**Background**

A contract packer runs carton lines in two shifts and repairs its machines itself. At the end of each line people still stack cartons by hand. It needs a palletizing robot arm, with its gripping head, that takes a carton or a row of cartons from the conveyor and sets it on a pallet.

**Goals**

- Carry 120 kg at the tool flange: 93 kg of goods and the gripping head.
- Set loads down with their centre 1,100 to 1,800 mm from the turning axis, and the gripping face 350 to 1,800 mm above the floor.
- Turn arm and load through at least 270° each.
- Swing a full load 90° within 2.5 s; lift it at 0.9 m/s.
- Keep cartons level throughout, also without power.
- Grip from above, within 900 × 400 mm. Keep hold when gaps across the row uncover a fifth of the gripping area, and when electricity fails.
- The arm must not sink or run out without power, even with one brake failed.
- One fitter changes any motor within two hours, without taking off the arm.

**Constraints**

- Existing floor anchors: eight M20 on a 650 mm square, at its corners and mid-sides.
- Tool flange to ISO 9409-1-125-6-M10, for the packer's other grippers.
- Supply: 380 V three-phase, 8.45 kW of motors; air at 0.6 MPa.
- Mass up to 1,000 kg, for the site's hoist.
- Indoors, with carton dust.
- 150 a year, at a works cost of at most €16,000 without the control cabinet.
- The maker is a steel fabricator with a machine shop. It has no foundry, and can spend €30,000 on tools for this product.

## Design

**What the pallet asks of the arm**

1. **Work area.** The gripping face hangs 408 mm below the wrist pin: 152 to the flange and 256 through the head. The pin must therefore travel from 758 to 2,208 mm above the floor. The wrist's turning axis must travel 700 mm outward.

2. **Loads.** The flange carries 120 × 9.81 = 1.18 kN. At the arm's full 2.25 m this tilts the waist with 2.65 kN m, before the arm's own weight.

**Small strokes inside, large ones at the wrist**

3. **Pantograph on two slides.** I weigh three layouts.
   - An articulated arm has 120 × 9.81 × 1.8 = 2.1 kN m at its shoulder from the load alone. It needs large reducers and probably a balancer, which the cost aim discourages.
   - A mast needs 1,450 mm of lift travel on rails in the carton dust, and an arm that slides 700 mm.
   - A four-bar pantograph magnifies short strokes. Its rails, screws and three of its motors stay in a covered turret. It wins.

4. **Ratio 6.** The wrist moves six times the reach slide's stroke and five times the lift slide's. Strokes of 217 and 420 mm give 1,302 and 2,100 mm. A ratio of 4 would need 700 mm of lift slide for the same travel. The price is force: the flange load alone puts 1.18 × 5 = 5.9 kN on the lift slide. With the links I estimate 12.8 kN at worst.

5. **Arm lengths.** The front arm is 1,100 mm and the forearm 1,250. In the far, high corner foot and wrist pins are 2,210 mm apart, so the arms never straighten. A 950 mm pedestal puts the foot pin at 1,476 mm, near the middle of the wrist's travel.

6. **Level by rods.** A motor could level the wrist, but would need power and a brake to do it. Two parallelograms do it mechanically. The upper rod, a 32 × 5 tube, buckles at π² × 210,000 × 39,970 / 1,250² = 53 kN. I estimate 10 kN in an emergency stop. Its two M24 threads differ in pitch by 0.5 mm, so turning the tube trims the wrist.

**Holding and driving each axis**

7. **Lift.** A 15 N m motor drives a 40 × 10 screw through a 2:1 belt: 15 × 2 × 2π / 0.010 × 0.9 = 17 kN, against 12.8. The rear arm leans back through the middle plane, so the screw stands 215 mm beside it. That racks the carriage with 12.8 × 215 / 225 = 12 kN across its blocks, which milled shoulders take. The load pulls the carriage upward, so the fixed bearing is at the bottom and the screw works in tension.

8. **Reach.** A 6 N m motor and a 32 × 10 screw give 6.8 kN, against an estimated 5.5 kN from the arm's weight.

9. **Brakes on the screws.** A motor brake is useless once a belt breaks. Each screw therefore has its own brake. The lift needs 12,800 × 0.010 / 2π × 0.9 = 18 N m; its screw brake gives 40, and the motor's 16 × 2 = 32.

10. **Waist.** I estimate 950 kg m² at full reach. Swinging 90° in 2.5 s takes 4 × 1.57 / 2.5² × 950 = 955 N m. The 7.7 N m motor, belt and 81:1 reducer give 995 continuously and 2,695 at peak. A slewing ring alone carries weight and tilt. The reducer's shaft stands on a 3 mm plate that passes torque but yields to tilt, so the two bearings don't fight.

11. **Wrist.** Goods and head have about 9 kg m². A 0.75 kW motor and a 57:1 reducer give 109 N m, or 12 rad/s².

**Welded steel instead of castings**

12. **Frame and arms.** Castings would need many patterns and an outside foundry for 150 robots. Laser-cut plate and sawn box tube need neither. The front arm is a 150 × 150 × 6 tube, the rear arm 120 × 150 × 4, and the forearm 5 mm plate, all S355. At the elbow, load and wrist bend the forearm with (120 + 26) × 9.81 × 1.25 = 1.8 kN m, which is under 20 MPa.

13. **Tower.** The lift rails stand on a 10 mm plate that the heel pin's thrust tries to bend. A 12 mm far stay runs forward to the neck. The motor shelf ties the 20 mm near stay to the side wall; shelf and near stay are S355.

14. **One pivot, six times.** All six main pivots share one hub, two 32008 tapered roller bearings and a 40 mm pin diameter. The packer stocks one size of bearing and two of seal for them.

15. **Covers.** Injection tools for covers 870 mm long would exceed the tool budget. Two 5 mm ABS halves are thermoformed with 3° of draft. All three turret motors stand behind the shallow near half.

**Gripping a row with gaps**

16. **Suction.** Clamps would need room beside each carton. Thirty-six 62 mm cups at 90 mm pitch cover 782 × 332 mm. Each row of four cups is split evenly between two manifolds, so a gap across the row loads both alike. A valve in each stem throttles an open cup. Plates and posts are 6061 aluminium, to keep the head near 27 kg.

**Making**

- Plates: laser- or plasma-cut; most are welded. Seats in the weldments are machined afterwards, so they carry stock.
- Pins, spacers, pivot caps, and cartridges with their caps: turned from bar; pins in 42CrMo4, the rest in C45.
- Cup holders: 36 × 150 = 5,400 a year justify one small two-plate mould, in acetal.
- Bought: motors, reducers, slewing ring, screws, rails, bearings, belts, brakes, rod ends, cups, valves and ejectors.

**Cables and hoses**

- A hybrid cable feeds the turret. Two 30 mm conduits run along the levelling rods to wrist and head. All three hang in loops behind the pedestal, which take up the waist's turn.

**Assembly and service**

1. Fit reducer, slewing ring and neck plate to the pedestal, then the turret frame.
2. Fit the rails and the reach screw, the lift carriage and its screw, belts and motors, then the reach carriage.
3. Pin on the rear arm, short link and front arm, with the foot pin's two pillow spacers faced to suit; then the forearm.
4. Add triangle, wrist and rods; set the wrist level; hang the head.
5. Wire, and close the covers.

For service, three cover screws and two conduit saddles free the near half. Each turret motor has four bolts in slots and a jack screw for its belt. The heaviest weighs 14 kg.

**Check against the brief**

- Payload: the drives suit 120 kg. 93 kg of goods holds if the head weighs 27 kg; to be weighed.
- Work area: met. The wrist axis reaches 951 to 2,253 mm, and the gripping face 8 to 2,108 mm above the floor. With the face at 350 mm, reach is limited to about 2,040, against the 1,800 asked.
- Turning: met, 330° at waist and wrist against 270°.
- Swing: to be tested; the torque suffices on my inertia estimate.
- Lifting speed: met by the drive, 205 × 5 = 1,025 mm/s against 900.
- Level without power: met by the rods.
- Grip size: met, 790 × 340 mm over the carrier; the hoses above it bow out to about 360, within the 900 × 400.
- Grip with gaps: to be tested. Eight open cups leave 28 × 3,019 × 0.06 = 5.1 kN at full vacuum, and about 4.4 with leakage, against 0.91 kN of goods. The suction valve is normally open, so without electricity it holds while the air lasts; if the compressor stops too, open cups lose the load, so that part is not met until the air supply has a reserve tank.
- One brake failed: met on estimated loads. The reach needs less than 10 N m, against 25 and 32.
- Motor change: to be tested.
- Anchors, supply: met. Eight 22 mm holes on a 650 mm square take the M20 anchors; the motors add up to 2.4 + 1.5 + 3.8 + 0.75 = 8.45 kW at 380 V, and the air is at 0.6 MPa.
- Tool flange: met, with bolt circle, pin hole, 80 mm recess and 160 mm outside. The flange is 220 mm wide, because its rim holds the wrist's zero pin, 85 mm from the centre. A gripper that centres on the outside wouldn't fit over that, so the face is stepped down to 160 mm, 8 mm high, and the rim lies behind the step.
- Dust: to be tested. The pivots are sealed and the rail blocks have wipers, but the covers are open where the arms pass.
- Mass: I budgeted 827 kg; the parts add up to about 906. Over budget but within 1,000; to be weighed.
- Cost and tool budget: not costed; both must be reckoned before release, against €16,000 a robot and €30,000 for tools. Welded plate, shared pivots, formed covers and the missing balancer serve it.

Weak spots, of which the first two lie outside the work area asked for:

- Near the floor, reach falls to 1,400 mm, because the front arm meets its rests.
- In the two high corners the arm must slow to a third of its speed.
- Without a balancer, the lift motor and the screw's fixed bearing always carry the arm. Their life stays open: it must be worked out from the packer's cycle over two shifts, then proved in a duty test.

One I don't accept yet: if air fails while cups are open, the vacuum bleeds away and up to 93 kg falls. A power cut can stop compressor and arm together, so the gate in the robot's fence gets a lock that a spring keeps shut and only power opens. It comes with the control cabinet, which frees it once the arm has set the load down and blown off the cups. The lock's key is only for a load that has already fallen; a handle inside lets out anyone shut in. The lock protects people but doesn't keep the hold: the air supply needs a reserve tank behind a non-return valve, which isn't in the model yet. The packer must say how long it has to last.

design.py (build123d, millimetres) builds the pieces and their assembly, and ends with product, the parts list, where each made piece names the folder of its shop programs. Its other words: bodies: what moves as one, the first standing still; joins: how the copies of a body hold; joints: a tree, each at 0 in the pose drawn; stops: copies that meet at the end of a range; loops: pins that close a linkage; couples: gears, screws, belts and cables; cables: drawn only; order: each copy with the way it comes from, and how far; show: about six seconds of the product at work; stands: false if it is held, hung or bolted down; mounted: what a wall, door or bench holds; carries: the load of its use; yearly: how many are made in a year; spec: the ratings, loads, sizes and flows of such a product; drives: what moves each axis; tools: tool points with their payload; unit: two parts of one bought reducer or screw; tolerances: datums, sizes and fits that matter, by piece. Part 1 of 5:

FILE: design.py
"""Four-axis pantograph palletizing robot on a pedestal, with a 36-cup suction head."""
from collections import defaultdict
from functools import cache
from math import acos, atan2, cos, degrees, dist, hypot, pi, radians, sin, sqrt

from build123d import *


# ---- Linkage. Pins are (x, z) in the arm's plane; the arm reaches toward -x.
FRONT_ARM, FOREARM, GAIN = 1100, 1250, 6
TAIL, HEEL = FOREARM / (GAIN - 1), FRONT_ARM / (GAIN - 1)
FOOT_PIN, HEEL_PIN = (25, 1476), (212, 1508)  # on the reach and the lift carriage
REACH_RANGE, LIFT_RANGE, WAIST_RANGE, WRIST_RANGE = (-203, 14), (-240, 180), (-210, 120), (-177, 153)
TRIP, OVERRUN = 1, 10  # past a slide's range: where its switch trips, and where it meets its buffers
LOWER_CRANK, UPPER_CRANK = (108, 90), (-115, 115)  # the levelling rods' pins, from the main pins
WRIST_AHEAD, FLANGE_DROP, HEAD_TURN = 125, 152, 12

# ---- Pedestal
PEDESTAL, PEDESTAL_H, COLUMN_T, COLUMN_R = 540, 950, 10, 15
FLOOR, FLOOR_T, FLOOR_OPENING, ANCHOR_PITCH, ANCHOR_D = 750, 25, 440, 325, 22  # eight M20 anchors
TOP_T, TOP_BORE, SEAT_DEPTH = 25, 256, 3  # the slewing ring is centred in a seat in the top plate
TOP_Z = PEDESTAL_H + SEAT_DEPTH - TOP_T
COLUMN_H = TOP_Z - FLOOR_T
GUSSET, GUSSET_OFF = (95, 180, 12), 200
DOOR, DOOR_T, DOOR_Z, DOOR_OPENING = (400, 560), 3, 510, (330, 480)
DOOR_HOLES = [(x, z) for x in (-185, 185) for z in (-255, -85, 85, 255)]
BEAM, BEAM_Z = (490, 70, 45, 4), 880
RATING, RATING_AT = (80, 56, 1), (-63, 860)
SPARE_HOLES = [(-140, 915), (-27, 915)]  # tapped for a bracket, and closed by two screws
INLET_Y, INLET_Z, INLET_HOLE, EARTH_DROP = -130, 420, 30, 100  # base connector and earth screw
INLET_HOLES = [(y, z) for y in (-88, 88) for z in (-68, 68)]
STOP_R, STOP_ANGLE, STOP_BLOCK, STOP_H, STOP_OUT = 278, -45, (90, 25, 62), 35, 19  # the block reaches outward of its buffers
SWITCH_ANGLES = (11, 79)  # either side of the block: the end switches, and the slow-down switches 64 deg ahead of the range's ends
LUG, LUG_ROOT, LUG_TIP = (35, 34, 76), 64, 49  # thickness, width, height; it widens to its root above the buffers
SWITCH_L, LONG_SWITCH_L, SENSE_GAP = 35, 70, 2  # M12 inductive switches; each senses steel that slides past its face

# ---- Waist: slewing ring 010.25.400 and a size 110 cycloidal reducer
RING_OD, RING_RACE, RING_ID, RING_H, RING_STEP = 493, 400, 307, 70, 10
OUTER_PCD, INNER_PCD, CASE_PCD, HUB_PCD = 457, 343, 215, 140
REDUCER_OD, REDUCER_SPIGOT, REDUCER_FLANGE, REDUCER_H, WAIST_RATIO = 244, 182, 66, 81, 81
# The ring alone is the bearing. The reducer's shaft stands on a thin plate, which passes the torque but yields to tilt and height
FLEX_D, FLEX_T, FLEX_PCD, SEAT_PLAY, BOSS_PLAY = 300, 3, 278, 0.2, 0.15
SHIM_T = 1  # picked to suit the slewing ring's height, so that the flex plate lies flat
NECK_D, NECK_T, NECK_RECESS = 398, 24.6, 15  # 25 plate, ground on both faces; its boss enters the inner ring
NECK_Z = PEDESTAL_H + RING_H - SEAT_DEPTH
INPUT_D, INPUT_FLANGE_T, INPUT_PCD, INPUT_SEAT, INPUT_SEAL = 110, 8, 90, 2, (30, 42, 7)  # the input shaft runs in two 6205 of its own
NECK_NIPPLE, NIPPLE_THREAD = (0, 73), 5.5  # grease nipples DIN 71412, M6
NECK_OUTLET = (0, -NECK_NIPPLE[1])  # its screw is taken out while the reducer is greased, so that air and old grease escape
DECK_T, DECK_BORE, DECK_SEAT, LOCATOR = 25, 170, (400, 1.6), (20, 15, 12, 18)  # locating pins DIN 6321: head and shank
DECK_Z = NECK_Z + NECK_T - DECK_SEAT[1]
DECK_TOP = DECK_Z + DECK_T

# ---- Turret frame
RAIL_Y, RAIL_W, RAIL_H, RAIL_PITCH, BLOCK_H, BLOCK_W, BLOCK_L, BLOCK_BODY, BLOCK_HOLE = 125, 28, 26, 80, 45, 60, 98, 70, 40  # size 30 profile rail
BED_W, BED_T, BED_LIP = 40, 20, 5
REACH_RAIL, LIFT_RAIL, LIFT_RAIL_Y = (490, 6), (770, 10), 132  # length, screws
REACH_BED_L, LIFT_BED_L = REACH_RAIL[0] - 8, LIFT_RAIL[0] + 4  # the heel pin's caps pass the ends of the reach beds
WALL_T, WALL_FRONT, WALL_REAR, WALL_TOP, FRONT_TOP_Z = 12, -315, 179, 1325, 1340
FRAME_T, SHELF_GAP, SHELF_POST = 20, 50, (12, 35)
SHELF_TOP = DECK_TOP + SHELF_GAP + FRAME_T
TOWER_X, TOWER_T, TOWER_Y, TOWER_FRONT, TOWER_TOP, TOWER_NOTCH = 385, 10, 179, 330, 1840, (100, 1440)
WING_Y, PAD_Z, PAD_T = -262, 1736, 24  # the pad lies on the near stay and on the tower's wing; 25 plate, faced after welding
# The heel's thrust bends the tower about its foot. The far stay takes it forward onto the neck; the near one is tied by the shelf to the side wall's gusset
STAY_TOE, STAY_TOE_H, STAY_KNEE, NEAR_STAY_T = 30, 15, (178, 1230, 100), 20  # the far stay's knee: x, z, radius
STAY_OUTSIDE = WALL_T - TOWER_Y - NEAR_STAY_T
WALL_TOE, WALL_KNEE = 294, (WALL_REAR, 1250, 25)  # the gussets end just ahead of the lift plate
LIFT_PLATE_EDGE, SHELF_NOTCH = 167, (4, 25, 50)  # the lift plate's near edge passes a notch in the shelf: its gap, radius and run-out
LIFT_BED_Z = 1453
DRIVE_Y, REACH_Z, LIFT_X, END_X = -215, 1330, 252, 81
TEETH, BELT_PITCH, LONG_BELT, SHORT_BELT, TENSION = (22, 44), 8, 720, 600, 8  # 8M belts, 20 wide; travel of the motors in their slots
MOTOR, MOTOR_SPIGOT, MOTOR_PCD, MOTOR_SHAFT, MOTOR_FLANGE_T = 130, 110, 145, 22, 12  # 130 servo flange
NUT_PLATE, JACK_L, JACK_LUG, JACK_LUG_AT, JACK_H = (124, 10, 72), 35, (12, 25, 26), (172, -194), 14  # a jack screw sets each belt's tension
PULLEY_END, PULLEY_W, BELT_W, JOURNAL = 61, 28, 20, 20
CARTRIDGE_D, CARTRIDGE_SPIGOT, CARTRIDGE_PCD, THRUST = 116, 80, 98, (25, 62, 18.25)  # a matched pair of 31305 tapered roller bearings
CAP_T, CAP_SEAL, NOSE, NOSE_SEAL, END_BEARING = 10, (32, 42, 7), 31, (22, 47, 7), (25, 52, 15)
REACH_NUT, LIFT_NUT = (32, 50, 80, 65, 84), (40, 63, 93, 78, 109)  # screw, body, flange, bolt circle, length: DIN 69051 nuts
NUT_FLANGE_T, LEAD, NUT_THREAD, BLOCK_THREAD, NUT_PLAY = 14, 10, 18, 20, 1  # a nut finds its place in its bore before it is tightened
BUFFER, WAIST_BUFFER = (30, 25, 8), (50, 35, 10)  # diameter, height, stud
FRONT_STOPS, END_STOPS, LIFT_STOP_X = [(-45, 1400), (45, 1400)], [(-52, REACH_Z), (52, REACH_Z)], 312
LOW_STOPS, HIGH_STOPS = [(LIFT_STOP_X, y) for y in (-45, 45)], [(LIFT_STOP_X, y) for y in (-243, -195)]
REST_Y, REST_Z = 78, 1417  # two buffers on the front plate's edge catch the front arm in the far, low corner
END_HOLES, END_DOWELS = [(y, z) for y in (-45, 45) for z in (1235, 1262)], [(-20, 1235), (20, 1262)]
PAD_HOLES, PAD_DOWELS, PLATE_DOWEL = [(x, y) for x in (346, 379) for y in (-245, -193)], [(342, -219), (383, -219)], (8, 30)
EYE, FRONT_EYE_Y, REAR_EYE = (24, 22, 12, 22), 190, (153, 1765)  # lifting eyes: radius, hole, thickness, height of the hole
LIFT_SWITCH_X, REACH_SWITCH_Z, CLIPS, CLIP_LOOP = 342, 1303, [(-118, 1272), (110, 1272)], (13, 5.5)
LEAD_HOLE, WALL_PORT, WING_PORT, WING_CLIP = 32, (145, 1190), (-222, 1190), (-206, 1450)
CABLE_BAR, CABLE_BAR_AT, TIE_Z, BUNDLE = (6, 40, 240), (171, -262), (1270, 1360), 23
BRAKE_D, BRAKE_PCD, REACH_BRAKE_H, LIFT_BRAKE_H = 106, 96, 28, 40
SCREW_ENCODER, ENCODER_PCD = (58, 20), 48  # on the back of each screw's brake
HARNESS_AT, HARNESS_HOLE, HARNESS_SCREWS, HARNESS_THREAD, TOWER_EARTH = (358, -222), 40, 60, 14, (-203, 1290)
BOARD, BOARD_HOLES, BOARD_Z, STANDOFF = (88, 68, 1.6), (78, 58), 1365, 10
TRUNK_PLUG, SENSOR_PLUGS, COIL_PLUGS, PLUG_H = (0, 27), [(x, -27) for x in (-24, -8, 8, 24)], [(-35, 12), (35, 12)], 7

# ---- Carriages
SLIDE_T, REACH_PLATE_Z = 20, WALL_TOP + BED_T + BLOCK_H
SLIDE_LIP, SEAT_R = 5, 25  # the blocks' seats are milled into 25 plate after welding
REACH_BLOCKS, LIFT_BLOCKS = (-75, 75), (-135, 90)
PILLOW_Y, PILLOW_T, PILLOW_R, PILLOW_BASE = 98, 40, 47, 88
PILLOW_H = FOOT_PIN[1] - REACH_PLATE_Z - SLIDE_T
NUT_BLOCK, NUT_BLOCK_REAR = (70, 130, 102), 7
NUT_BLOCK_HOLES = [(x, y) for x in (-45, -5) for y in (-48, 48)]
LIFT_PLATE_X = TOWER_X - BED_T - BLOCK_H - SLIDE_T
LIFT_BLOCK, LIFT_BLOCK_TOP, LUG_Y = (96, 94, 60), 24, 55

# ---- Arms and pivots
TUBE_W, CHEEK_T, BEVEL = 150, 20, 14
FORK = TUBE_W / 2 + CHEEK_T
FRONT_TUBE, REAR_TUBE = (150, 6, 150, 850), (120, 4, 370, 1075)  # depth, wall, from and to along the arm
TUBE_R, TUBE_CAP_T = 12, 5
# Cheeks: radius round the pin, where they reach the tube's depth, length, and the arm's half depth
FRONT_FOOT, FRONT_TOP, REAR_FOOT, REAR_TOP = (52, 150, 310, 75), (66, 120, 400, 75), (50, 200, 690, 60), (68, 330, 370, 60)
FOREARM_W, FOREARM_T, FOREARM_END, FOREARM_DEEP, FOREARM_KNEE = 120, 5, 66, 110, 45
HUB_D, HUB_L, HUB_BORE, HUB_SEAT = 90, 129.6, 60, 26  # with its spacers it is 0.4 narrower than its fork
PILLOW_SEAT = HUB_SEAT + 0.2  # the foot pin's bearings follow the cheeks as they are drawn in
GREASE_HOLE, GREASE_LEAN = 22, (20, -20, -20)  # the forearm's three nipples are reached through its bottom wall
PIN_D, PIN_PLAY, TAPER, SEAL_T = 40, 0.02, (40, 68, 19), 7  # 32008 tapered roller bearings
PRESS = 0.02
TAPER_SEAT = TAPER[1] - PRESS  # N7
SPACER_D, SPACER_L, PIVOT_CAP = 50, 17, (66, 12)
LINK_W, LINK_T, LINK_Y = 70, 10, 45
TRIANGLE_Y, TRIANGLE_T, TRIANGLE_R, CRANK_R, TRIANGLE_HUB = 160, 20, 52, 30, (92, 62, 33, 21)  # hub: diameter, length, inner and outer seat
COVER_D, COVER_T, COVER_PCD, COVER_HOLE = 100, 6, 84, 20
ROD_D, ROD_WALL, ROD_BACK, ROD_THREAD = 32, 5, 62, 45
ROD_PITCHES = (2, 1.5)  # M24 at both ends: a turn of the tube sets its length by 0.5
ROD_PIN_D, ROD_PIN_HEAD, EYE_W, COLLAR_D, SHORT_COLLAR, LONG_COLLAR = 25, 5, 31, 34, 4, 30
LOWER_ROD_Y, UPPER_ROD_Y = -TRIANGLE_Y + SHORT_COLLAR + EYE_W / 2, -TRIANGLE_Y + LONG_COLLAR + EYE_W / 2
CONDUIT, CLAMP_OFF = 30, 55
LOWER_CLAMPS, UPPER_CLAMPS = (890, 700), (1030, 820, 270)  # from the rod's lower pin

# ---- Wrist, from the wrist pin
WRIST_BASE_Z, WRIST_BASE_T, WRIST_FRONT, WRIST_FRONT_T, WRIST_FRONT_TOP, WRIST_R = -78, 25, -180, 10, 25, 58
SMALL_MOTOR, SMALL_SPIGOT, SMALL_PCD, SMALL_SHAFT = 80, 70, 90, 19  # 80 servo flange
WRIST_OD, WRIST_SPIGOT, WRIST_PCD, WRIST_HUB, WRIST_HUB_PCD, WRIST_RATIO = 145, 105, 123, 100, 56, 57  # size 20 cycloidal reducer
WRIST_PLUG = (35, -35)  # a plugged hole in the front
WRIST_RECESS, WRIST_EARTH = 6, (55, 58)
WRIST_DOWEL, HUB_DOWEL_TURN = (8, 10, 6, 9), 30  # diamond pin DIN 6321 that clocks the flange on the reducer's hub: head and shank
ZERO_PIN, ZERO_HOLE = 6, (0, -85)  # a pin through head plate and flange into the wrist's side masters the axis
FLANGE_D, FLANGE_T, FLANGE_PCD, FLANGE_RECESS, FLANGE_STEP = 220, 26, 125, (80, 6), (160, 8)  # ISO 9409-1-125-6-M10; the rim behind the step holds the zero pin

# ---- Suction head, from the middle of the flange's face
CUP_PITCH, CUP_GRID = 90, (4, 9)
HEAD_PLATE, HEAD_T, CARRIER, CARRIER_T, POST_D, POST_L = (240, -315, 150), 12, (340, 790), 10, 20, 143
POSTS = [(x * CUP_PITCH, y * 1.5 * CUP_PITCH) for x in (-1, 1) for y in (-1, 1)]
HOLDER, CUP, STEM = (30, 54, 67), (62, 24), (24, 77)  # neck, bell, length; diameter, height
CUP_VALVE_Z, CUP_VALVE_THREAD = 40, 10  # the upper part of each stem is a flow valve
NIPPLE_T, CUP_THREAD = 5, 24
MANIFOLD_X, MANIFOLD, OUTLET_PITCH, MANIFOLD_SCREW, MANIFOLD_INLET = 85, (30, 232, 28), 24, 109, -84
HEAD_POST_THREAD, BOX_THREAD = 22, 12
EJECTOR_X, VALVE_X, AIR_Y, AIR_SCREWS, EJECTOR, VALVE = 45, 97, -215, 112, (44, 54), (34, 50)  # width, height
BOX, BOX_DEPTH, BOX_WALL, LID_T, BOX_SCREWS, LID_SCREWS = 100, 47, 3, 8, 50, 84
BOX_DROP = 14  # below the head plate's middle, so that it passes under the forearm

# ---- Turret shell: its outline at the seam (x, z, corner radius), and its two sides
SHELL_BOTTOM, BELT_Z, SHELL_FRONT, SHELL_REAR, SHELL_TOP = 1040, 1190, -405, 465, 1885
SHELL_OUTLINE = [(-291, 1000), (402, 1000), (SHELL_REAR, BELT_Z, 35), (SHELL_REAR, SHELL_TOP, 130), (160, SHELL_TOP, 120), (-125, 1680, 200), (SHELL_FRONT, 1400, 35), (SHELL_FRONT, BELT_Z, 35)]
SEAM_Y, SEAM, SHELL_SIDE, SHELL_T, SHELL_DRAFT, SHELL_EDGE = -105, 4, {-1: -300, 1: 255}, 5, 3, 22
SIDE_LEAN, SKIRT_LEAN = 2, 7.5
SLOT_Y, SLOT_FRONT, SLOT_REAR, NOTCH_Y, NOTCH_FRONT, NOTCH_REAR = 116, (-385, 1420), (SHELL_REAR, 1715), -178, (-215, 1590), (300, SHELL_TOP)
FRONT_TILT, REAR_TILT, SLOT_R = 40, -30, 10  # the slot's ends lie square to these slopes
VENTS, VENT_W, VENT_PITCH, VENT_FIRST, VENT_RAKE, VENT_Z = 11, 14, 38.5, -190, 50, (1070, 1152)
SCREEN_T, SCREEN_LAP = 1.3, 15  # the mesh behind the vents, with its foam tape
CHIN_VENT, CHIN_VENT_Y, CHIN_ROWS, CHIN_FIRST, CHIN_PITCH = (75, 8), 45, 4, 57, 24  # under the nose, down from the belt line
TRIM_LIP, TRIM_T = 8, 1.5
SHELL_POST_D, POST_THREAD, POST_OFF, FAR_POST_OFF, SHELL_GAP = 16, 14, 30, 240, 70  # the posts that carry the shell
SADDLE_Y, SADDLE_Z, SADDLE_SCREWS = -200, (1240, 1570), 92
SADDLE_OFFS = [SEAM_Y - SADDLE_Y + s * SADDLE_SCREWS / 2 for s in (-1, 1)]  # the saddles are screwed through the shell to posts on the tower

FLIP = Rot(180, 0, 0)
UPRIGHT = (Align.CENTER, Align.CENTER, Align.MIN)
CLEAR = {3: 3.4, 4: 4.5, 5: 5.5, 6: 6.6, 8: 9, 10: 11, 12: 13.5, 16: 17.5}


def polar(r, angle, about=(0, 0)):
    return about[0] + r * cos(radians(angle)), about[1] + r * sin(radians(angle))


def bolt_circle(d, count, start=0, about=(0, 0)):
    return [polar(d / 2, start + 360 * k / count, about) for k in range(count)]


def grid(width, height, about=(0, 0)):
    return [(about[0] + i * width / 2, about[1] + j * height / 2) for i in (-1, 1) for j in (-1, 1)]


def heading(a, b):
    return degrees(atan2(b[1] - a[1], b[0] - a[0]))


def plus(a, b):
    return a[0] + b[0], a[1] + b[1]


def centres(belt):
    """Centre distance of the two pulleys in a belt of this length."""
    free, step = belt - BELT_PITCH * sum(TEETH) / 2, BELT_PITCH * (TEETH[1] - TEETH[0]) / pi
    return (free + sqrt(free**2 - 2 * step**2)) / 4


# The pins that follow from the two carriages
WRIST_PIN = tuple(GAIN * a - (GAIN - 1) * e for a, e in zip(FOOT_PIN, HEEL_PIN))
SPAN = dist(FOOT_PIN, WRIST_PIN)
ARM_ANGLE = heading(FOOT_PIN, WRIST_PIN) % 360 - degrees(acos((FRONT_ARM**2 + SPAN**2 - FOREARM**2) / (2 * FRONT_ARM * SPAN)))
ELBOW_PIN = polar(FRONT_ARM, ARM_ANGLE, FOOT_PIN)
FOREARM_ANGLE = heading(WRIST_PIN, ELBOW_PIN)
TAIL_PIN, LINK_PIN = polar(TAIL, FOREARM_ANGLE, ELBOW_PIN), polar(TAIL, FOREARM_ANGLE, FOOT_PIN)

# Motors and hole patterns
MOTOR_OFF = sqrt(centres(LONG_BELT) ** 2 - DRIVE_Y**2)
WAIST_MOTOR, LIFT_MOTOR, REACH_MOTOR = (-MOTOR_OFF, DRIVE_Y), (LIFT_X - centres(SHORT_BELT), DRIVE_Y), (DRIVE_Y, REACH_Z - MOTOR_OFF)
SHELF_MOTORS, FRONT_MOTORS = [(WAIST_MOTOR, (0, 0)), (LIFT_MOTOR, (LIFT_X, DRIVE_Y))], [(REACH_MOTOR, (0, REACH_Z))]  # each with the pulley that it drives
OUTER_HOLES, INNER_HOLES, CASE_HOLES, HUB_HOLES = bolt_circle(OUTER_PCD, 20, 9), bolt_circle(INNER_PCD, 12, 15), bolt_circle(CASE_PCD, 8, 22.5), bolt_circle(HUB_PCD, 12)
DECK_HOLES = [polar(INNER_PCD / 2, a) for a in (-30, 0, 30, 150, 180, 210)]
DECK_DOWELS = bolt_circle(INNER_PCD, 2, 90)
FLEX_HOLES, INPUT_HOLES, ENCODER_HOLES = bolt_circle(FLEX_PCD, 12, 15), bolt_circle(INPUT_PCD, 4, 45), bolt_circle(ENCODER_PCD, 2)
WAIST_SWITCHES = [polar(STOP_R, STOP_ANGLE + s * angle) for angle in SWITCH_ANGLES for s in (-1, 1)]
REACH_SWITCHES = [(FOOT_PIN[0] + NUT_BLOCK_REAR + edge + end + s * TRIP, REACH_SWITCH_Z) for s, edge, end in zip((-1, 1), (-NUT_BLOCK[0], 0), REACH_RANGE)]
LIFT_SWITCHES = [(LIFT_SWITCH_X, HEEL_PIN[1] + end + z + s * (BLOCK_BODY / 2 + TRIP)) for s, z, end in zip((-1, 1), LIFT_BLOCKS, LIFT_RANGE)]
REACH_STOPS, LIFT_STOPS = [(low - OVERRUN, high + OVERRUN) for low, high in (REACH_RANGE, LIFT_RANGE)]
WALL_JACKS = [(WALL_FRONT + JACK_H + 6, REACH_MOTOR[1]), (WAIST_MOTOR[0], SHELF_TOP + JACK_H)]
ANCHORS = [(i * ANCHOR_PITCH, j * ANCHOR_PITCH) for i in (-1, 0, 1) for j in (-1, 0, 1) if i or j]
HARNESS_HOLES = [plus(HARNESS_AT, (0, s * HARNESS_SCREWS / 2)) for s in (-1, 1)]
REACH_HOLES = [p for x in REACH_BLOCKS for y in (-RAIL_Y, RAIL_Y) for p in grid(BLOCK_HOLE, BLOCK_HOLE, (x, y))]
LIFT_HOLES = [p for z in LIFT_BLOCKS for y in (-LIFT_RAIL_Y, LIFT_RAIL_Y) for p in grid(BLOCK_HOLE, BLOCK_HOLE, (y, z))]
BRAKE_HOLES, REACH_BRAKE_HOLES = bolt_circle(BRAKE_PCD, 3, 60, (LIFT_X, DRIVE_Y)), bolt_circle(BRAKE_PCD, 3, 30, (0, REACH_Z))
FLANGE_HOLES, FLANGE_DOWEL, HUB_DOWEL = bolt_circle(FLANGE_PCD, 6, 30), (FLANGE_PCD / 2, 0), polar(WRIST_HUB_PCD / 2, HUB_DOWEL_TURN)
CUPS = [((i - (CUP_GRID[0] - 1) / 2) * CUP_PITCH, (j - (CUP_GRID[1] - 1) / 2) * CUP_PITCH) for i in range(CUP_GRID[0]) for j in range(CUP_GRID[1])]
MANIFOLD_HOLES = grid(2 * MANIFOLD_X, 2 * MANIFOLD_SCREW)
AIR_HOLES = grid(2 * EJECTOR_X, AIR_SCREWS, (0, AIR_Y)) + grid(2 * VALVE_X, AIR_SCREWS, (0, AIR_Y))
# Holes by which the large plates are screwed to the machine's table or to their weldment's fixture
TOOLING_D = 7
TOP_TOOLING, NECK_TOOLING, DECK_TOOLING = grid(470, 400), bolt_circle(280, 4, 45), grid(500, 180)
SHELF_TOOLING, FRONT_TOOLING = [(-143, -215), (8, -160), (8, -215), (190, -268), (305, -268)], [(-110, 1200), (110, 1200), (110, 1315), (-110, 1315)]
REACH_TOOLING, LIFT_TOOLING = grid(160, 160), [(y, z) for y in (-75, 75) for z in (-150, 20)]


def nut_holes(nut):
    """DIN 69051-5: six holes up to a 32 screw, eight above."""
    return [polar(nut[3] / 2, a + half) for a in ((-45, 0, 45) if nut[0] <= 32 else (45, 75, 105, 135)) for half in (0, 180)]


def rail_holes(rail):
    return [((k - (rail[1] - 1) / 2) * RAIL_PITCH, 0) for k in range(rail[1])]


TOWER_HOLES = [(y, LIFT_BED_Z + z) for y in (-LIFT_RAIL_Y, LIFT_RAIL_Y) for z, _ in rail_holes(LIFT_RAIL)]  # the lift rails are screwed on from behind


# ---------------------------------------------------------------- features


def wrap(*circles):
    """The outline that a string takes round circles (x, y, radius), listed anticlockwise; radius 0 is a corner."""
    sides = []
    for (x0, y0, r0), (x1, y1, r1) in zip(circles, circles[1:] + circles[:1]):
        out = heading((x0, y0), (x1, y1)) - degrees(acos((r0 - r1) / hypot(x1 - x0, y1 - y0)))
        sides.append((polar(r0, out, (x0, y0)), polar(r1, out, (x1, y1)), out))
    with BuildSketch() as sketch:
        with BuildLine():
            for (x, y, r), before, after in zip(circles, sides[-1:] + sides, sides):
                if r:
                    ThreePointArc(before[1], polar(r, before[2] + (after[2] - before[2]) % 360 / 2, (x, y)), after[0])
                Line(after[0], after[1])
        make_face()
    return sketch.sketch


def rounded(*corners):
    """A polygon through (x, y) or (x, y, corner radius)."""
    with BuildSketch() as sketch:
        points = [c[:2] for c in corners]
        turn = sum(a[0] * b[1] - a[1] * b[0] for a, b in zip(points, points[1:] + points[:1]))
        Polygon(*(points if turn > 0 else points[::-1]), align=None)
        for x, y, r in (c for c in corners if len(c) == 3):
            fillet(sketch.vertices().sort_by_distance((x, y, 0))[0], r)
    return sketch.sketch


def turned(*corners):
    """Revolves a half section (diameter, z) about z."""
    revolve(Plane.XZ * rounded(*((d / 2, z) for d, z in corners)), Axis.Z)


def rounds(points, d, z0, z1, mode=Mode.ADD, on=Plane.XY):
    """A cylinder at each point, from z0 to z1."""
    with Locations(*(on.location * Pos(x, y, min(z0, z1)) for x, y in points)):
        Cylinder(d / 2, abs(z1 - z0), align=UPRIGHT, mode=mode)


def holes(points, d, z0, z1, on=Plane.XY):
    rounds(points, d, z0, z1, Mode.SUBTRACT, on)


def blind(points, d, pitch, thread, on):
    """Tapped holes down from a plane: the thread, then three pitches of the tap drill."""
    holes(points, d, -thread, 0, on)
    holes(points, round(d - pitch + 0.001, 1), -thread - 3 * pitch, 0, on)


def seat(at, d, top, depth, lead=0.5):
    """A bore that fits, with its lead-in; a negative depth goes up from the underside."""
    holes([at], d, top - depth, top)
    with Locations(Pos(*at, top) * (FLIP if depth > 0 else Pos())):
        Cone(d / 2 + lead, d / 2, lead, align=UPRIGHT, mode=Mode.SUBTRACT)


def block(x, y, z, mode=Mode.ADD):
    """A box between limits."""
    with Locations((sum(x) / 2, sum(y) / 2, sum(z) / 2)):
        Box(abs(x[1] - x[0]), abs(y[1] - y[0]), abs(z[1] - z[0]), mode=mode)


O = [(0, 0)]

# ---------------------------------------------------------------- pedestal


@cache
def make_floor_plate():
    with BuildPart() as part:
        with BuildSketch():
            RectangleRounded(FLOOR, FLOOR, 30)
            RectangleRounded(FLOOR_OPENING, FLOOR_OPENING, 60, mode=Mode.SUBTRACT)
        extrude(amount=FLOOR_T)
        holes(ANCHORS, ANCHOR_D, 0, FLOOR_T)
    return part.part


def column_half(near):
    """A folded channel: its web on z = 0, its height along y."""
    with BuildPart() as part:
        with BuildSketch(Plane.XZ):
            with Locations((0, PEDESTAL / 2)):
                RectangleRounded(PEDESTAL, PEDESTAL, COLUMN_R + COLUMN_T)
                RectangleRounded(PEDESTAL - 2 * COLUMN_T, PEDESTAL - 2 * COLUMN_T, COLUMN_R, mode=Mode.SUBTRACT)
        extrude(amount=-COLUMN_H)
        split(bisect_by=Plane.XY.offset(PEDESTAL / 2), keep=Keep.BOTTOM)
        if near:
            with BuildSketch():
                with Locations((0, DOOR_Z - FLOOR_T)):
                    RectangleRounded(*DOOR_OPENING, 30)
            extrude(amount=COLUMN_T, mode=Mode.SUBTRACT)
            holes([(x, DOOR_Z - FLOOR_T + z) for x, z in DOOR_HOLES] + SPARE_TAPS, 6, 0, COLUMN_T)
            holes(O, INLET_HOLE, -COLUMN_T, 0, INLET_FACE)
            holes(INLET_TAPS, 6, -COLUMN_T, 0, INLET_FACE)
    return part.part


INLET_TAPS, SPARE_TAPS = [*INLET_HOLES, (0, -EARTH_DROP)], [(-x, z - FLOOR_T) for x, z in SPARE_HOLES]
INLET_FACE = Plane((-PEDESTAL / 2, INLET_Z - FLOOR_T, PEDESTAL / 2 + INLET_Y), (0, 0, 1), (-1, 0, 0))


@cache
def make_near_column():
    return column_half(True)


@cache
def make_far_column():
    return column_half(False)


@cache
def make_gusset():
    foot, height, thickness = GUSSET
    with BuildPart() as part:
        extrude(rounded((12, 0), (foot, 0), (foot, 15), (15, height), (0, height), (0, 12)), thickness)
    return part.part


@cache
def make_top_plate():
    with BuildPart() as part:
        with BuildSketch():
            RectangleRounded(PEDESTAL, PEDESTAL, COLUMN_R + COLUMN_T)
        extrude(amount=TOP_T)
        seat((0, 0), RING_OD + SEAT_PLAY, TOP_T, SEAT_DEPTH)
        holes(O, FLEX_D + 1, TOP_T - SEAT_DEPTH - FLEX_T, TOP_T)
        holes(O, TOP_BORE, 0, TOP_T)
        holes(OUTER_HOLES, 16, 0, TOP_T)
        holes(FLEX_HOLES, 10, 0, TOP_T)
        holes(WAIST_SWITCHES, 12, 0, TOP_T)
        holes(TOP_TOOLING, TOOLING_D, 0, TOP_T)
    return part.part


@cache
def make_stop_block():
    with BuildPart() as part:
        Box(*STOP_BLOCK, align=UPRIGHT)
        holes([(-STOP_OUT, STOP_H)], WAIST_BUFFER[2], -STOP_BLOCK[1], STOP_BLOCK[1], Plane.XZ)
    return part.part


def box_tube(width, depth, wall, radius, length):
    with BuildPart() as part:
        with BuildSketch():
            RectangleRounded(width, depth, radius)
            RectangleRounded(width - 2 * wall, depth - 2 * wall, radius - wall, mode=Mode.SUBTRACT)
        extrude(amount=length)
    return part.part


@cache
def make_lifting_beam():
    return box_tube(*BEAM[1:], 2 * BEAM[3], BEAM[0])


@cache
def make_door():
    with BuildPart() as part:
        with BuildSketch():
            RectangleRounded(*DOOR, 10)
        extrude(amount=DOOR_T)
        holes(DOOR_HOLES, 8, 0, DOOR_T)
    return part.part


@cache
def make_rating_plate():
    with BuildPart() as part:
        with BuildSketch():
            RectangleRounded(*RATING[:2], 3)
        extrude(amount=RATING[2])
    return part.part


# ---------------------------------------------------------------- turret frame


@cache
def make_flex_plate():
    with BuildPart() as part:
        rounds(O, FLEX_D, 0, FLEX_T)
        holes(FLEX_HOLES, CLEAR[10], 0, FLEX_T)
        holes(HUB_HOLES, CLEAR[12], 0, FLEX_T)
    return part.part


NECK_BOSS = RING_ID - BOSS_PLAY


@cache
def make_neck_plate():
    """It closes the reducer's grease space, and holds the input shaft's seal and lower bearing."""
    with BuildPart() as part:
        turned((0, 0), (NECK_BOSS - 1, 0), (NECK_BOSS, 0.5), (NECK_BOSS, SEAT_DEPTH), (NECK_D, SEAT_DEPTH), (NECK_D, NECK_T), (0, NECK_T))
        seat((0, 0), REDUCER_SPIGOT, 0, -NECK_RECESS, 1)
        seat((0, 0), END_BEARING[1], NECK_T, INPUT_SEAT)
        seat((0, 0), INPUT_SEAL[1], NECK_T - INPUT_SEAT, NECK_T)
        holes([*INPUT_HOLES, NECK_NIPPLE, NECK_OUTLET], 6, 0, NECK_T)
        holes(INNER_HOLES + CASE_HOLES, CLEAR[12], 0, NECK_T)
        holes(INNER_HOLES + CASE_HOLES, 20, NECK_T - 13, NECK_T)
        holes(DECK_HOLES, 16, 0, NECK_T)
        holes(DECK_DOWELS, LOCATOR[2], 0, NECK_T)
        holes(NECK_TOOLING, TOOLING_D, 0, NECK_T)
    return part.part


INPUT_DEPTH = 2 * END_BEARING[2] - INPUT_SEAT + 0.1
INPUT_SECTION = [(END_BEARING[1] + 1, 0), (END_BEARING[1], 0.5), (END_BEARING[1], INPUT_DEPTH), (44, INPUT_DEPTH), (44, 31), (68, 31), (68, INPUT_FLANGE_T), (INPUT_D, INPUT_FLANGE_T), (INPUT_D, 0)]


@cache
def make_input_housing():
    """The lower bearing stands 2 deep in the neck plate, and centres it."""
    with BuildPart() as part:
        turned(*INPUT_SECTION)
        holes(INPUT_HOLES, CLEAR[6], 0, INPUT_FLANGE_T)
    return part.part


@cache
def make_reducer_shim():
    with BuildPart() as part:
        rounds(O, REDUCER_OD, 0, SHIM_T)
        holes(O, REDUCER_SPIGOT + 1, 0, SHIM_T)
        holes(CASE_HOLES, CLEAR[12], 0, SHIM_T)
    return part.part


@cache
def make_deck():
    with BuildPart() as part:
        extrude(rounded((-296, -150, 30), (-175, -272, 30), (LIFT_X - 62, -272), (LIFT_X - 62, DRIVE_Y + 62, 60), (LIFT_X + 62, DRIVE_Y + 62, 60), (LIFT_X + 62, -272),
                        (395, -272, 20), (395, 120), (391, TOWER_Y), (365, 203), (-190, 203, 30), (-296, 110, 30)), DECK_T)
        holes(O, DECK_SEAT[0], 0, DECK_SEAT[1])
        holes(O, DECK_BORE, 0, DECK_T)
        holes(DECK_TOOLING, TOOLING_D, 0, DECK_T)
        holes(DECK_HOLES, CLEAR[16], 0, DECK_T)
        for at in DECK_DOWELS:
            seat(at, LOCATOR[0], DECK_SEAT[1], -DECK_T)
        holes(LOW_STOPS, BUFFER[2], 0, DECK_T)
        holes([HARNESS_AT], HARNESS_HOLE, 0, DECK_T)
        blind([(x, -y) for x, y in HARNESS_HOLES], 6, 1, HARNESS_THREAD, Plane.XY.rotated((180, 0, 0)))  # the near stay's weld runs over one of them
    return part.part


@cache
def make_stop_lug():
    thickness, width, height = LUG
    side = [(width / 2, 0), (width / 2, LUG_TIP), (LUG_ROOT / 2, height)]
    with BuildPart() as part:
        extrude(rounded(*side, *((-x, y) for x, y in side[::-1])), thickness)
    return part.part


@cache
def make_side_wall():
    with BuildPart() as part:
        extrude(rounded((-270, DECK_TOP), (-110, DECK_TOP), (-110, DECK_TOP + 42, 10), (30, DECK_TOP + 42, 10), (30, DECK_TOP),  # the waist belt passes here
                        (WALL_TOE, DECK_TOP), (WALL_TOE, SHELF_TOP), WALL_KNEE, (WALL_REAR, WALL_TOP), (WALL_FRONT, WALL_TOP), (WALL_FRONT, 1140)), WALL_T)
        with BuildSketch():
            with Locations((-200, 1222), (-35, 1222)):
                RectangleRounded(120, 110, 25)
        extrude(amount=WALL_T, mode=Mode.SUBTRACT)
        holes(REACH_SWITCHES, 12, 0, WALL_T)  # both walls are alike; the far one takes the switches and clips, the near one the jack screws and leads
        holes(CLIPS, 5, 0, WALL_T)
        holes(WALL_JACKS, 8, 0, WALL_T)
        holes([WALL_PORT], LEAD_HOLE, 0, WALL_T)
    return part.part


def rail_bed(rail, length, hole):
    with BuildPart() as part:
        Box(length, BED_W, BED_T + BED_LIP, align=UPRIGHT)
        block((-rail[0], rail[0]), (-BED_W, RAIL_W / 2), (BED_T, 2 * BED_T), Mode.SUBTRACT)  # the rail is set against the lip
        holes(rail_holes(rail), hole, 0, BED_T)
    return part.part


@cache
def make_reach_bed():
    return rail_bed(REACH_RAIL, REACH_BED_L, 8)


@cache
def make_lift_bed():
    return rail_bed(LIFT_RAIL, LIFT_BED_L, CLEAR[8])


def motor_slots(motors):
    """The slots for a motor's spigot and screws: it slides away from its belt's other pulley."""
    with BuildSketch() as sketch:
        for at, pulley in motors:
            with Locations(at):
                SlotCenterToCenter(TENSION, MOTOR_SPIGOT + 0.2, rotation=heading(at, pulley))
            with Locations(*bolt_circle(MOTOR_PCD, 4, 45, at)):
                SlotCenterToCenter(TENSION, CLEAR[8], rotation=heading(at, pulley))
    return sketch.sketch


RESTS, REST_FACE, REST_THREAD = [(-REST_Y, 0), (REST_Y, 0)], Plane((0, REST_Z, FRAME_T / 2), (1, 0, 0), (0, 1, 0)), 16


@cache
def make_front_plate():
    half, far = REST_Y + BUFFER[0] / 2, FRONT_EYE_Y + EYE[0] + 8
    with BuildPart() as part:
        extrude(rounded((-284, 1180, 10), (140, 1180, 10), (far, 1290, 10), (far, FRONT_TOP_Z), (half, FRONT_TOP_Z, 10), (half, REST_Z), (-half, REST_Z), (-half, FRONT_TOP_Z, 10), (-284, FRONT_TOP_Z, 10)), FRAME_T)
        blind(RESTS, BUFFER[2], 1.25, REST_THREAD, REST_FACE)
        extrude(motor_slots(FRONT_MOTORS), FRAME_T, mode=Mode.SUBTRACT)
        seat((0, REACH_Z), CARTRIDGE_SPIGOT, FRAME_T, FRAME_T)
        holes(bolt_circle(CARTRIDGE_PCD, 6, 0, (0, REACH_Z)) + FRONT_STOPS, 8, 0, FRAME_T)
        holes(FRONT_TOOLING, TOOLING_D, 0, FRAME_T)
    return part.part


@cache
def make_shelf():
    gap, radius, run_out = SHELF_NOTCH
    inner, notch = -RAIL_Y - WALL_T / 2, -LIFT_PLATE_EDGE - gap
    with BuildPart() as part:
        extrude(rounded((-155, -282, 10), (TOWER_X + TOWER_T, -282, 20), (TOWER_X + TOWER_T, STAY_OUTSIDE), (TOWER_FRONT, STAY_OUTSIDE), (TOWER_FRONT, notch),
                        (LIFT_PLATE_X - gap, notch, radius), (LIFT_PLATE_X - run_out, inner), (-155, inner)), FRAME_T)
        extrude(motor_slots(SHELF_MOTORS), FRAME_T, mode=Mode.SUBTRACT)
        seat((LIFT_X, DRIVE_Y), CARTRIDGE_SPIGOT, FRAME_T, FRAME_T)
        holes(bolt_circle(CARTRIDGE_PCD, 6, 0, (LIFT_X, DRIVE_Y)), 8, 0, FRAME_T)
        holes([HARNESS_AT], HARNESS_HOLE + 8, 0, FRAME_T)
        holes(SHELF_TOOLING, TOOLING_D, 0, FRAME_T)
    return part.part


@cache
def make_shelf_post():
    with BuildPart() as part:
        Box(*SHELF_POST, SHELF_GAP, align=UPRIGHT)
    return part.part


@cache
def make_jack_lug():
    with BuildPart() as part:
        Box(*JACK_LUG, align=UPRIGHT)
        holes([(0, JACK_H)], 8, -JACK_LUG[0], JACK_LUG[0], Plane.YZ)
    return part.part


@cache
def make_nut_plate():
    """Lies behind a motor's slots and takes its four bolts."""
    width, thickness, bore = NUT_PLATE
    with BuildPart() as part:
        with BuildSketch():
            RectangleRounded(width, width, 8)
        extrude(amount=thickness)
        holes(O, bore, 0, thickness)
        holes(bolt_circle(MOTOR_PCD, 4, 45), 8, 0, thickness)
    return part.part


@cache
def make_lifting_eye():
    """Four of them stand round and above the centre of mass; the robot is slung from a spreader, with its shells off."""
    radius, hole, thickness, height = EYE
    with BuildPart() as part:
        extrude(wrap((-radius - 2, 0, 0), (radius + 2, 0, 0), (0, height, radius)), thickness)
        holes([(0, height)], hole, 0, thickness)
    return part.part


@cache
def make_cable_bar():
    with BuildPart() as part:
        Box(*CABLE_BAR, align=UPRIGHT)
    return part.part


@cache
def make_cross_plate():
    half = RAIL_Y - WALL_T / 2
    with BuildPart() as part:
        block((-half, half), (1150, 1280), (0, FRAME_T))
        holes(END_HOLES, 8, 0, FRAME_T)
        holes(END_DOWELS, PLATE_DOWEL[0], 0, FRAME_T)
    return part.part


@cache
def make_tower_plate():
    (half, floor), horn = TOWER_NOTCH, WALL_T - TOWER_Y
    with BuildPart() as part:
        extrude(rounded((STAY_OUTSIDE, DECK_TOP), (TOWER_Y, DECK_TOP), (TOWER_Y, TOWER_TOP), (half, TOWER_TOP), (half, floor, 25), (-half, floor, 25), (-half, TOWER_TOP), (horn, TOWER_TOP),
                        (horn, PAD_Z), (WING_Y, PAD_Z), (WING_Y, SHELF_TOP), (STAY_OUTSIDE, SHELF_TOP)), TOWER_T)
        with BuildSketch():
            with Locations((0, 1250)):
                RectangleRounded(130, 110, 25)  # for the key that reaches the end plate's screws
        extrude(amount=TOWER_T, mode=Mode.SUBTRACT)
        holes(TOWER_HOLES, CLEAR[8], 0, TOWER_T)
        holes(grid(*BOARD_HOLES, (0, BOARD_Z)), 3, 0, TOWER_T)
        holes([TOWER_EARTH], 6, 0, TOWER_T)
        holes([WING_CLIP], 5, 0, TOWER_T)
        holes([WING_PORT], LEAD_HOLE, 0, TOWER_T)
    return part.part


@cache
def make_near_stay():
    with BuildPart() as part:
        block((TOWER_FRONT, TOWER_X), (DECK_TOP, PAD_Z), (0, NEAR_STAY_T))
    return part.part


@cache
def make_far_stay():
    with BuildPart() as part:
        extrude(rounded((STAY_TOE, DECK_TOP), (TOWER_X, DECK_TOP), (TOWER_X, TOWER_TOP), (TOWER_FRONT - 5, TOWER_TOP), STAY_KNEE, (STAY_TOE, DECK_TOP + STAY_TOE_H)), WALL_T)
        holes(LIFT_SWITCHES, 12, 0, WALL_T)
    return part.part


@cache
def make_tower_pad():
    with BuildPart() as part:
        block((TOWER_FRONT, TOWER_X + TOWER_T), (WING_Y, WALL_T - TOWER_Y), (0, PAD_T))
        holes(PAD_HOLES, 10, 0, PAD_T)
        holes(PAD_DOWELS, PLATE_DOWEL[0], 0, PAD_T)
    return part.part


def shell_post(off):
    """Stands square to the shell's drafted wall, so far from the seam; its top is z = 0 and its foot is sawn aslant."""
    length = post_length(off)
    with BuildPart() as part:
        rounds(O, SHELL_POST_D, -length - 2, 0)
        split(bisect_by=Plane((0, 0, -length), z_dir=(sin(radians(SHELL_DRAFT)), 0, cos(radians(SHELL_DRAFT)))))
        blind(O, 6, 1, POST_THREAD, Plane.XY)
    return part.part


def post_length(off):
    return (SHELL_GAP * cos(radians(SHELL_DRAFT)) - off * sin(radians(SHELL_DRAFT)) - SHELL_T) / cos(radians(SHELL_DRAFT)) ** 2


@cache
def make_shell_post():
    return shell_post(POST_OFF)


@cache
def make_short_post():
    return shell_post(FAR_POST_OFF)


@cache
def make_inner_saddle_post():
    return shell_post(SADDLE_OFFS[0])


@cache
def make_outer_saddle_post():
    return shell_post(SADDLE_OFFS[1])


# ---------------------------------------------------------------- screw supports and carriages

THRUST_FLOOR, PROUD = -16, 0.4  # the bearings stand proud, so that the cap clamps them
THRUST_TOP = THRUST_FLOOR + 2 * THRUST[2]
LOCK_NUT_END = NOSE_SEAL[2] - NOSE
# The bearings are packed for life, between a seal in the cartridge's nose and one in its cap
CARTRIDGE_SECTION = [(44, LOCK_NUT_END), (NOSE_SEAL[1], LOCK_NUT_END), (NOSE_SEAL[1], 0.5 - NOSE), (NOSE_SEAL[1] + 1, -NOSE),
                     (CARTRIDGE_SPIGOT - 1, -NOSE), (CARTRIDGE_SPIGOT - 0.03, 0.5 - NOSE), (CARTRIDGE_SPIGOT - 0.03, 0), (CARTRIDGE_D, 0), (CARTRIDGE_D, THRUST_TOP - PROUD),
                     (THRUST[1] + 1, THRUST_TOP - PROUD), (THRUST[1], THRUST_TOP - PROUD - 0.5), (THRUST[1], THRUST_FLOOR), (52, THRUST_FLOOR), (52, THRUST_FLOOR - 1.5), (44, THRUST_FLOOR - 1.5)]
CAP_LIP = 8.5
CAP_SECTION = [(52, 0), (52, 1), (CAP_SEAL[1] + 1, 1), (CAP_SEAL[1], 1.5), (CAP_SEAL[1], CAP_LIP), (36, CAP_LIP), (36, CAP_T), (CARTRIDGE_D, CAP_T), (CARTRIDGE_D, 0)]


@cache
def make_cartridge():
    with BuildPart() as part:
        turned(*CARTRIDGE_SECTION)
        holes(bolt_circle(CARTRIDGE_PCD, 6), CLEAR[8], 0, THRUST_TOP)
    return part.part


@cache
def make_cartridge_cap():
    with BuildPart() as part:
        turned(*CAP_SECTION)
        holes(bolt_circle(CARTRIDGE_PCD, 6), CLEAR[8], 0, CAP_T)
    return part.part


@cache
def make_end_plate():
    with BuildPart() as part:
        extrude(rounded((-70, 1220, 5), (70, 1220, 5), (70, REACH_Z + 40, 20), (-70, REACH_Z + 40, 20)), FRAME_T)
        seat((0, REACH_Z), END_BEARING[1], FRAME_T, FRAME_T)
        holes(END_HOLES, CLEAR[8], 0, FRAME_T)
        holes(END_DOWELS, PLATE_DOWEL[0], 0, FRAME_T)
        holes(END_STOPS, BUFFER[2], 0, FRAME_T)
        holes(REACH_BRAKE_HOLES, 5, 0, FRAME_T)
    return part.part


@cache
def make_brake_plate():
    with BuildPart() as part:
        extrude(rounded((LIFT_X, WING_Y + 2), (TOWER_X + TOWER_T, WING_Y + 2, 5), (TOWER_X + TOWER_T, 1 - TOWER_Y, 5), (LIFT_X, 1 - TOWER_Y)), FRAME_T)
        rounds([(LIFT_X, DRIVE_Y)], BRAKE_D + 2, 0, FRAME_T)
        seat((LIFT_X, DRIVE_Y), END_BEARING[1], FRAME_T, FRAME_T)
        holes(PAD_HOLES, CLEAR[10], 0, FRAME_T)
        holes(BRAKE_HOLES, 5, 0, FRAME_T)
        holes(PAD_DOWELS, PLATE_DOWEL[0], 0, FRAME_T)
        holes(HIGH_STOPS, BUFFER[2], 0, FRAME_T)
    return part.part


def block_seat(middle, shoulder=0, width=BLOCK_W):
    """The two walls of a seat. They stand 1 clear, but for the shoulder on the low (-1) or high (1) side, which the block is set against."""
    return [middle + s * (width / 2 + (s != shoulder)) for s in (-1, 1)]


def open_seat(middle):
    """It runs out at the plate's edge."""
    way = 1 if middle > 0 else -1
    return sorted((middle - way * (BLOCK_W / 2 + 1), middle + way * 0.7 * BLOCK_W))


REACH_GROOVES, REACH_PLATE_END = [block_seat(-RAIL_Y, 1), open_seat(RAIL_Y), block_seat(0, 0, NUT_BLOCK[1])], 110


@cache
def make_reach_plate():
    end, nose = REACH_PLATE_END, WALL_FRONT + BUFFER[1] - FOOT_PIN[0] - REACH_STOPS[0]
    with BuildPart() as part:
        outline = rounded((-end, -166, 5), (45, -166, 10), (45, -188, 5), (end, -188, 5), (end, 158, 5), (-end, 158, 5), (-end, 95), (nose, 85), (nose, -85), (-end, -95))
        extrude(Plane.XY.offset(-SLIDE_LIP) * outline, SLIDE_LIP + SLIDE_T)
        for groove in REACH_GROOVES:
            block((-end, end), groove, (-SLIDE_LIP, 0), Mode.SUBTRACT)
        holes(REACH_HOLES, CLEAR[8], 0, SLIDE_T)
        holes(REACH_HOLES, 14, SLIDE_T - 9, SLIDE_T)
        holes(NUT_BLOCK_HOLES, CLEAR[10], 0, SLIDE_T)
        holes(NUT_BLOCK_HOLES, 17, SLIDE_T - 11, SLIDE_T)
        holes(REACH_TOOLING, TOOLING_D, -SLIDE_LIP, SLIDE_T)
    return part.part

@cache
def pillow_outline():
    return wrap((-PILLOW_BASE / 2, -PILLOW_H, 0), (PILLOW_BASE / 2, -PILLOW_H, 0), (0, 0, PILLOW_R))


PILLOW_NIPPLE = Plane((0, PILLOW_R, SEAL_T + 3.5), z_dir=(0, 1, 0))  # between the inner seal and the bearing


@cache
def make_pillow_block():
    with BuildPart() as part:
        extrude(pillow_outline(), PILLOW_T)
        holes(O, HUB_BORE, 0, PILLOW_T)
        seat((0, 0), TAPER_SEAT, PILLOW_T, PILLOW_SEAT)
        holes(O, 6, HUB_BORE / 2 - PILLOW_R - 1, 0, PILLOW_NIPPLE)
    return part.part


@cache
def make_rod_ear():
    with BuildPart() as part:
        extrude(wrap((52, -PILLOW_H, 0), (104, -PILLOW_H, 0), (*LOWER_CRANK, 28)), TRIANGLE_T)
        seat(LOWER_CRANK, ROD_PIN_D, TRIANGLE_T, TRIANGLE_T)
    return part.part


NUT_BLOCK_TOP = Plane((0, REACH_PLATE_Z - REACH_Z, NUT_BLOCK_REAR), (1, 0, 0), (0, 1, 0))


@cache
def make_reach_nut_block():
    """The screw runs along z, the nut's flange lies on the top, and +y is toward the carriage."""
    length, width, height = NUT_BLOCK
    with BuildPart() as part:
        block((-width / 2, width / 2), (REACH_PLATE_Z - REACH_Z - height, REACH_PLATE_Z - REACH_Z), (0, length))
        seat((0, 0), REACH_NUT[1] + NUT_PLAY, length, length)
        blind(nut_holes(REACH_NUT), 8, 1.25, NUT_THREAD, Plane.XY.offset(length))
        blind([(y, x) for x, y in NUT_BLOCK_HOLES], 10, 1.5, BLOCK_THREAD, NUT_BLOCK_TOP)
    return part.part


LIFT_PLATE = (DECK_TOP + BUFFER[1] - HEEL_PIN[1] - LIFT_STOPS[0], LIFT_BLOCKS[1] + 33)
# The load always racks the carriage one way, so the two near blocks have their shoulders on opposite sides. Each seat: its walls, and its ends
SEAT_ENDS, SEAT_STEP = [end + s * (2 * SEAT_R + 3) for s, end in zip((-1, 1), LIFT_PLATE)], sum(LIFT_BLOCKS) / 2
LIFT_SEATS = [(open_seat(-LIFT_RAIL_Y), SEAT_ENDS), *((block_seat(LIFT_RAIL_Y, s), (end, SEAT_STEP + s * 2 * SEAT_R)) for s, end in zip((1, -1), SEAT_ENDS))]


@cache
def make_lift_plate():
    """Its front face is z = SLIDE_T, and x runs toward the near side. The rear arm leans back between its two ears."""
    (low, high), wing, gap = LIFT_PLATE, PAD_Z + PAD_T - BUFFER[1] - HEEL_PIN[1] - LIFT_STOPS[1], FORK + 2
    with BuildPart() as part:
        outline = rounded((-164, low, 5), (LIFT_PLATE_EDGE, low, 5), (LIFT_PLATE_EDGE, -50, 10), (268, -50, 5), (268, wing, 5), (172, wing, 5), (172, high, 5),
                          (gap, high), (gap, 52, 5), (-gap, 52, 5), (-gap, high), (-164, high, 5))
        extrude(Plane.XY.offset(-SLIDE_LIP) * outline, SLIDE_LIP + SLIDE_T)
        for (x0, x1), (y0, y1) in LIFT_SEATS:
            extrude(rounded((x0, y0, SEAT_R), (x1, y0, SEAT_R), (x1, y1, SEAT_R), (x0, y1, SEAT_R)), SLIDE_LIP, dir=(0, 0, -1), mode=Mode.SUBTRACT)
        holes(LIFT_HOLES, CLEAR[8], 0, SLIDE_T)
        holes(LIFT_HOLES, 14, SLIDE_T - 9, SLIDE_T)
        holes(LIFT_TOOLING, TOOLING_D, -SLIDE_LIP, SLIDE_T)
    return part.part


@cache
def make_heel_lug():
    back = LIFT_PLATE_X - HEEL_PIN[0]
    with BuildPart() as part:
        extrude(rounded((0, 36), (0, -36), (back - 15, -160), (back, -160), (back, 44)), CHEEK_T)
        holes(O, HUB_D, 0, CHEEK_T)
    return part.part


@cache
def make_lift_nut_block():
    length, width, height = LIFT_BLOCK
    with BuildPart() as part:
        Box(length, width, height, align=UPRIGHT)
        seat((0, 0), LIFT_NUT[1] + NUT_PLAY, height, height)
        blind(nut_holes(LIFT_NUT), 8, 1.25, NUT_THREAD, Plane.XY.offset(height))
    return part.part


# ---------------------------------------------------------------- arms


def arm_tube(depth, wall, start, end):
    return box_tube(depth, TUBE_W, wall, TUBE_R, end - start)


@cache
def make_front_tube():
    return arm_tube(*FRONT_TUBE)


@cache
def make_rear_tube():
    return arm_tube(*REAR_TUBE)


def tube_cap(depth):
    with BuildPart() as part:
        with BuildSketch():
            RectangleRounded(depth - 4, TUBE_W - 4, TUBE_R - 2)
        extrude(amount=TUBE_CAP_T)
        holes(O, 6, 0, TUBE_CAP_T)  # vent
    return part.part


@cache
def make_front_tube_cap():
    return tube_cap(FRONT_TUBE[0])


@cache
def make_rear_tube_cap():
    return tube_cap(REAR_TUBE[0])


def cheek(size, pins=O):
    """A fork's cheek: its pin at the origin, its bevelled end toward +x, its outer face up."""
    radius, full, length, half = size
    with BuildPart() as part:
        extrude(wrap((0, 0, radius), (full, -half, 0), (length, -half, 0), (length, half, 0), (full, half, 0)), CHEEK_T)
        chamfer(part.edges().group_by(Axis.X)[-1].sort_by(Axis.Z)[-1], BEVEL)
        for pin in pins:
            seat(pin, PIN_D, CHEEK_T, CHEEK_T)
    return part.part


HEEL_PINS = [(0, 0), (HEEL, 0)]


@cache
def make_foot_cheek():
    return cheek(FRONT_FOOT)


@cache
def make_elbow_cheek():
    return cheek(FRONT_TOP)


@cache
def make_heel_cheek():
    return cheek(REAR_FOOT, HEEL_PINS)


@cache
def make_tail_cheek():
    return cheek(REAR_TOP)


FOREARM_PINS = [(0, 0), (FOREARM, 0), (FOREARM + TAIL, 0)]
GREASE_HOLES = [(x + FOREARM_END * sin(radians(lean)), 0) for (x, _), lean in zip(FOREARM_PINS, GREASE_LEAN)]


def forearm_outline(inset=0):
    return wrap((0, 0, FOREARM_END - inset), (FOREARM + TAIL, 0, FOREARM_END - inset), (FOREARM, FOREARM_DEEP - FOREARM_KNEE, FOREARM_KNEE - inset))


@cache
def make_forearm_side():
    with BuildPart() as part:
        extrude(forearm_outline(), FOREARM_T)
        holes(FOREARM_PINS, HUB_D + 0.4, 0, FOREARM_T)
    return part.part


def forearm_band(keep):
    """The forearm's top or bottom wall, rolled round half of each end."""
    with BuildPart() as part:
        extrude(forearm_outline(), FOREARM_W / 2 - FOREARM_T, both=True)
        extrude(forearm_outline(FOREARM_T), FOREARM_W, both=True, mode=Mode.SUBTRACT)
        split(bisect_by=Plane.ZX, keep=keep)
        if keep == Keep.BOTTOM:
            holes(GREASE_HOLES, GREASE_HOLE, 0, FOREARM_END + 1, Plane.XZ)
    return part.part


@cache
def make_forearm_top():
    return forearm_band(Keep.TOP)


@cache
def make_forearm_bottom():
    return forearm_band(Keep.BOTTOM)


def nipple_face(d, length, inner, outer):
    """A hub is greased between its two bearings."""
    return Plane((d / 2, 0, (inner + length - outer) / 2), z_dir=(1, 0, 0))


def hub(d, length, inner, outer):
    with BuildPart() as part:
        rounds(O, d, 0, length)
        holes(O, HUB_BORE, 0, length)
        seat((0, 0), TAPER_SEAT, 0, -inner)
        seat((0, 0), TAPER_SEAT, length, outer)
        holes(O, 6, (HUB_BORE - d) / 2 - 1, 0, nipple_face(d, length, inner, outer))
    return part.part


PIVOT_HUB = (HUB_D, HUB_L, HUB_SEAT, HUB_SEAT)


@cache
def make_pivot_hub():
    return hub(*PIVOT_HUB)


@cache
def make_triangle_hub():
    return hub(*TRIANGLE_HUB)


@cache
def make_link_plate():
    with BuildPart() as part:
        block((0, TAIL), (-LINK_W / 2, LINK_W / 2), (0, LINK_T))
        holes([(0, 0), (TAIL, 0)], HUB_D, 0, LINK_T)
    return part.part


PIN_THREAD = 30
FOOT_STACK = PILLOW_Y + PILLOW_T - SEAL_T + SPACER_L
ELBOW_STACK = TRIANGLE_Y - TRIANGLE_HUB[3] + TAPER[2]
PIN_L, FOOT_PIN_L, ELBOW_PIN_L = 2 * FORK - 1, 2 * FOOT_STACK - 1, FORK + ELBOW_STACK - 1  # 1 short, so that the caps clamp the rings


def pin(length):
    d = PIN_D - PIN_PLAY
    with BuildPart() as part:
        rounds(O, d, 0, length)
        chamfer(part.edges().filter_by(GeomType.CIRCLE), 1)
        blind(O, 12, 1.75, PIN_THREAD, Plane.XY.offset(length))
        blind(O, 12, 1.75, PIN_THREAD, Plane.XY.rotated((180, 0, 0)))
    return part.part


@cache
def make_pivot_pin():
    return pin(PIN_L)


@cache
def make_foot_pin():
    return pin(FOOT_PIN_L)
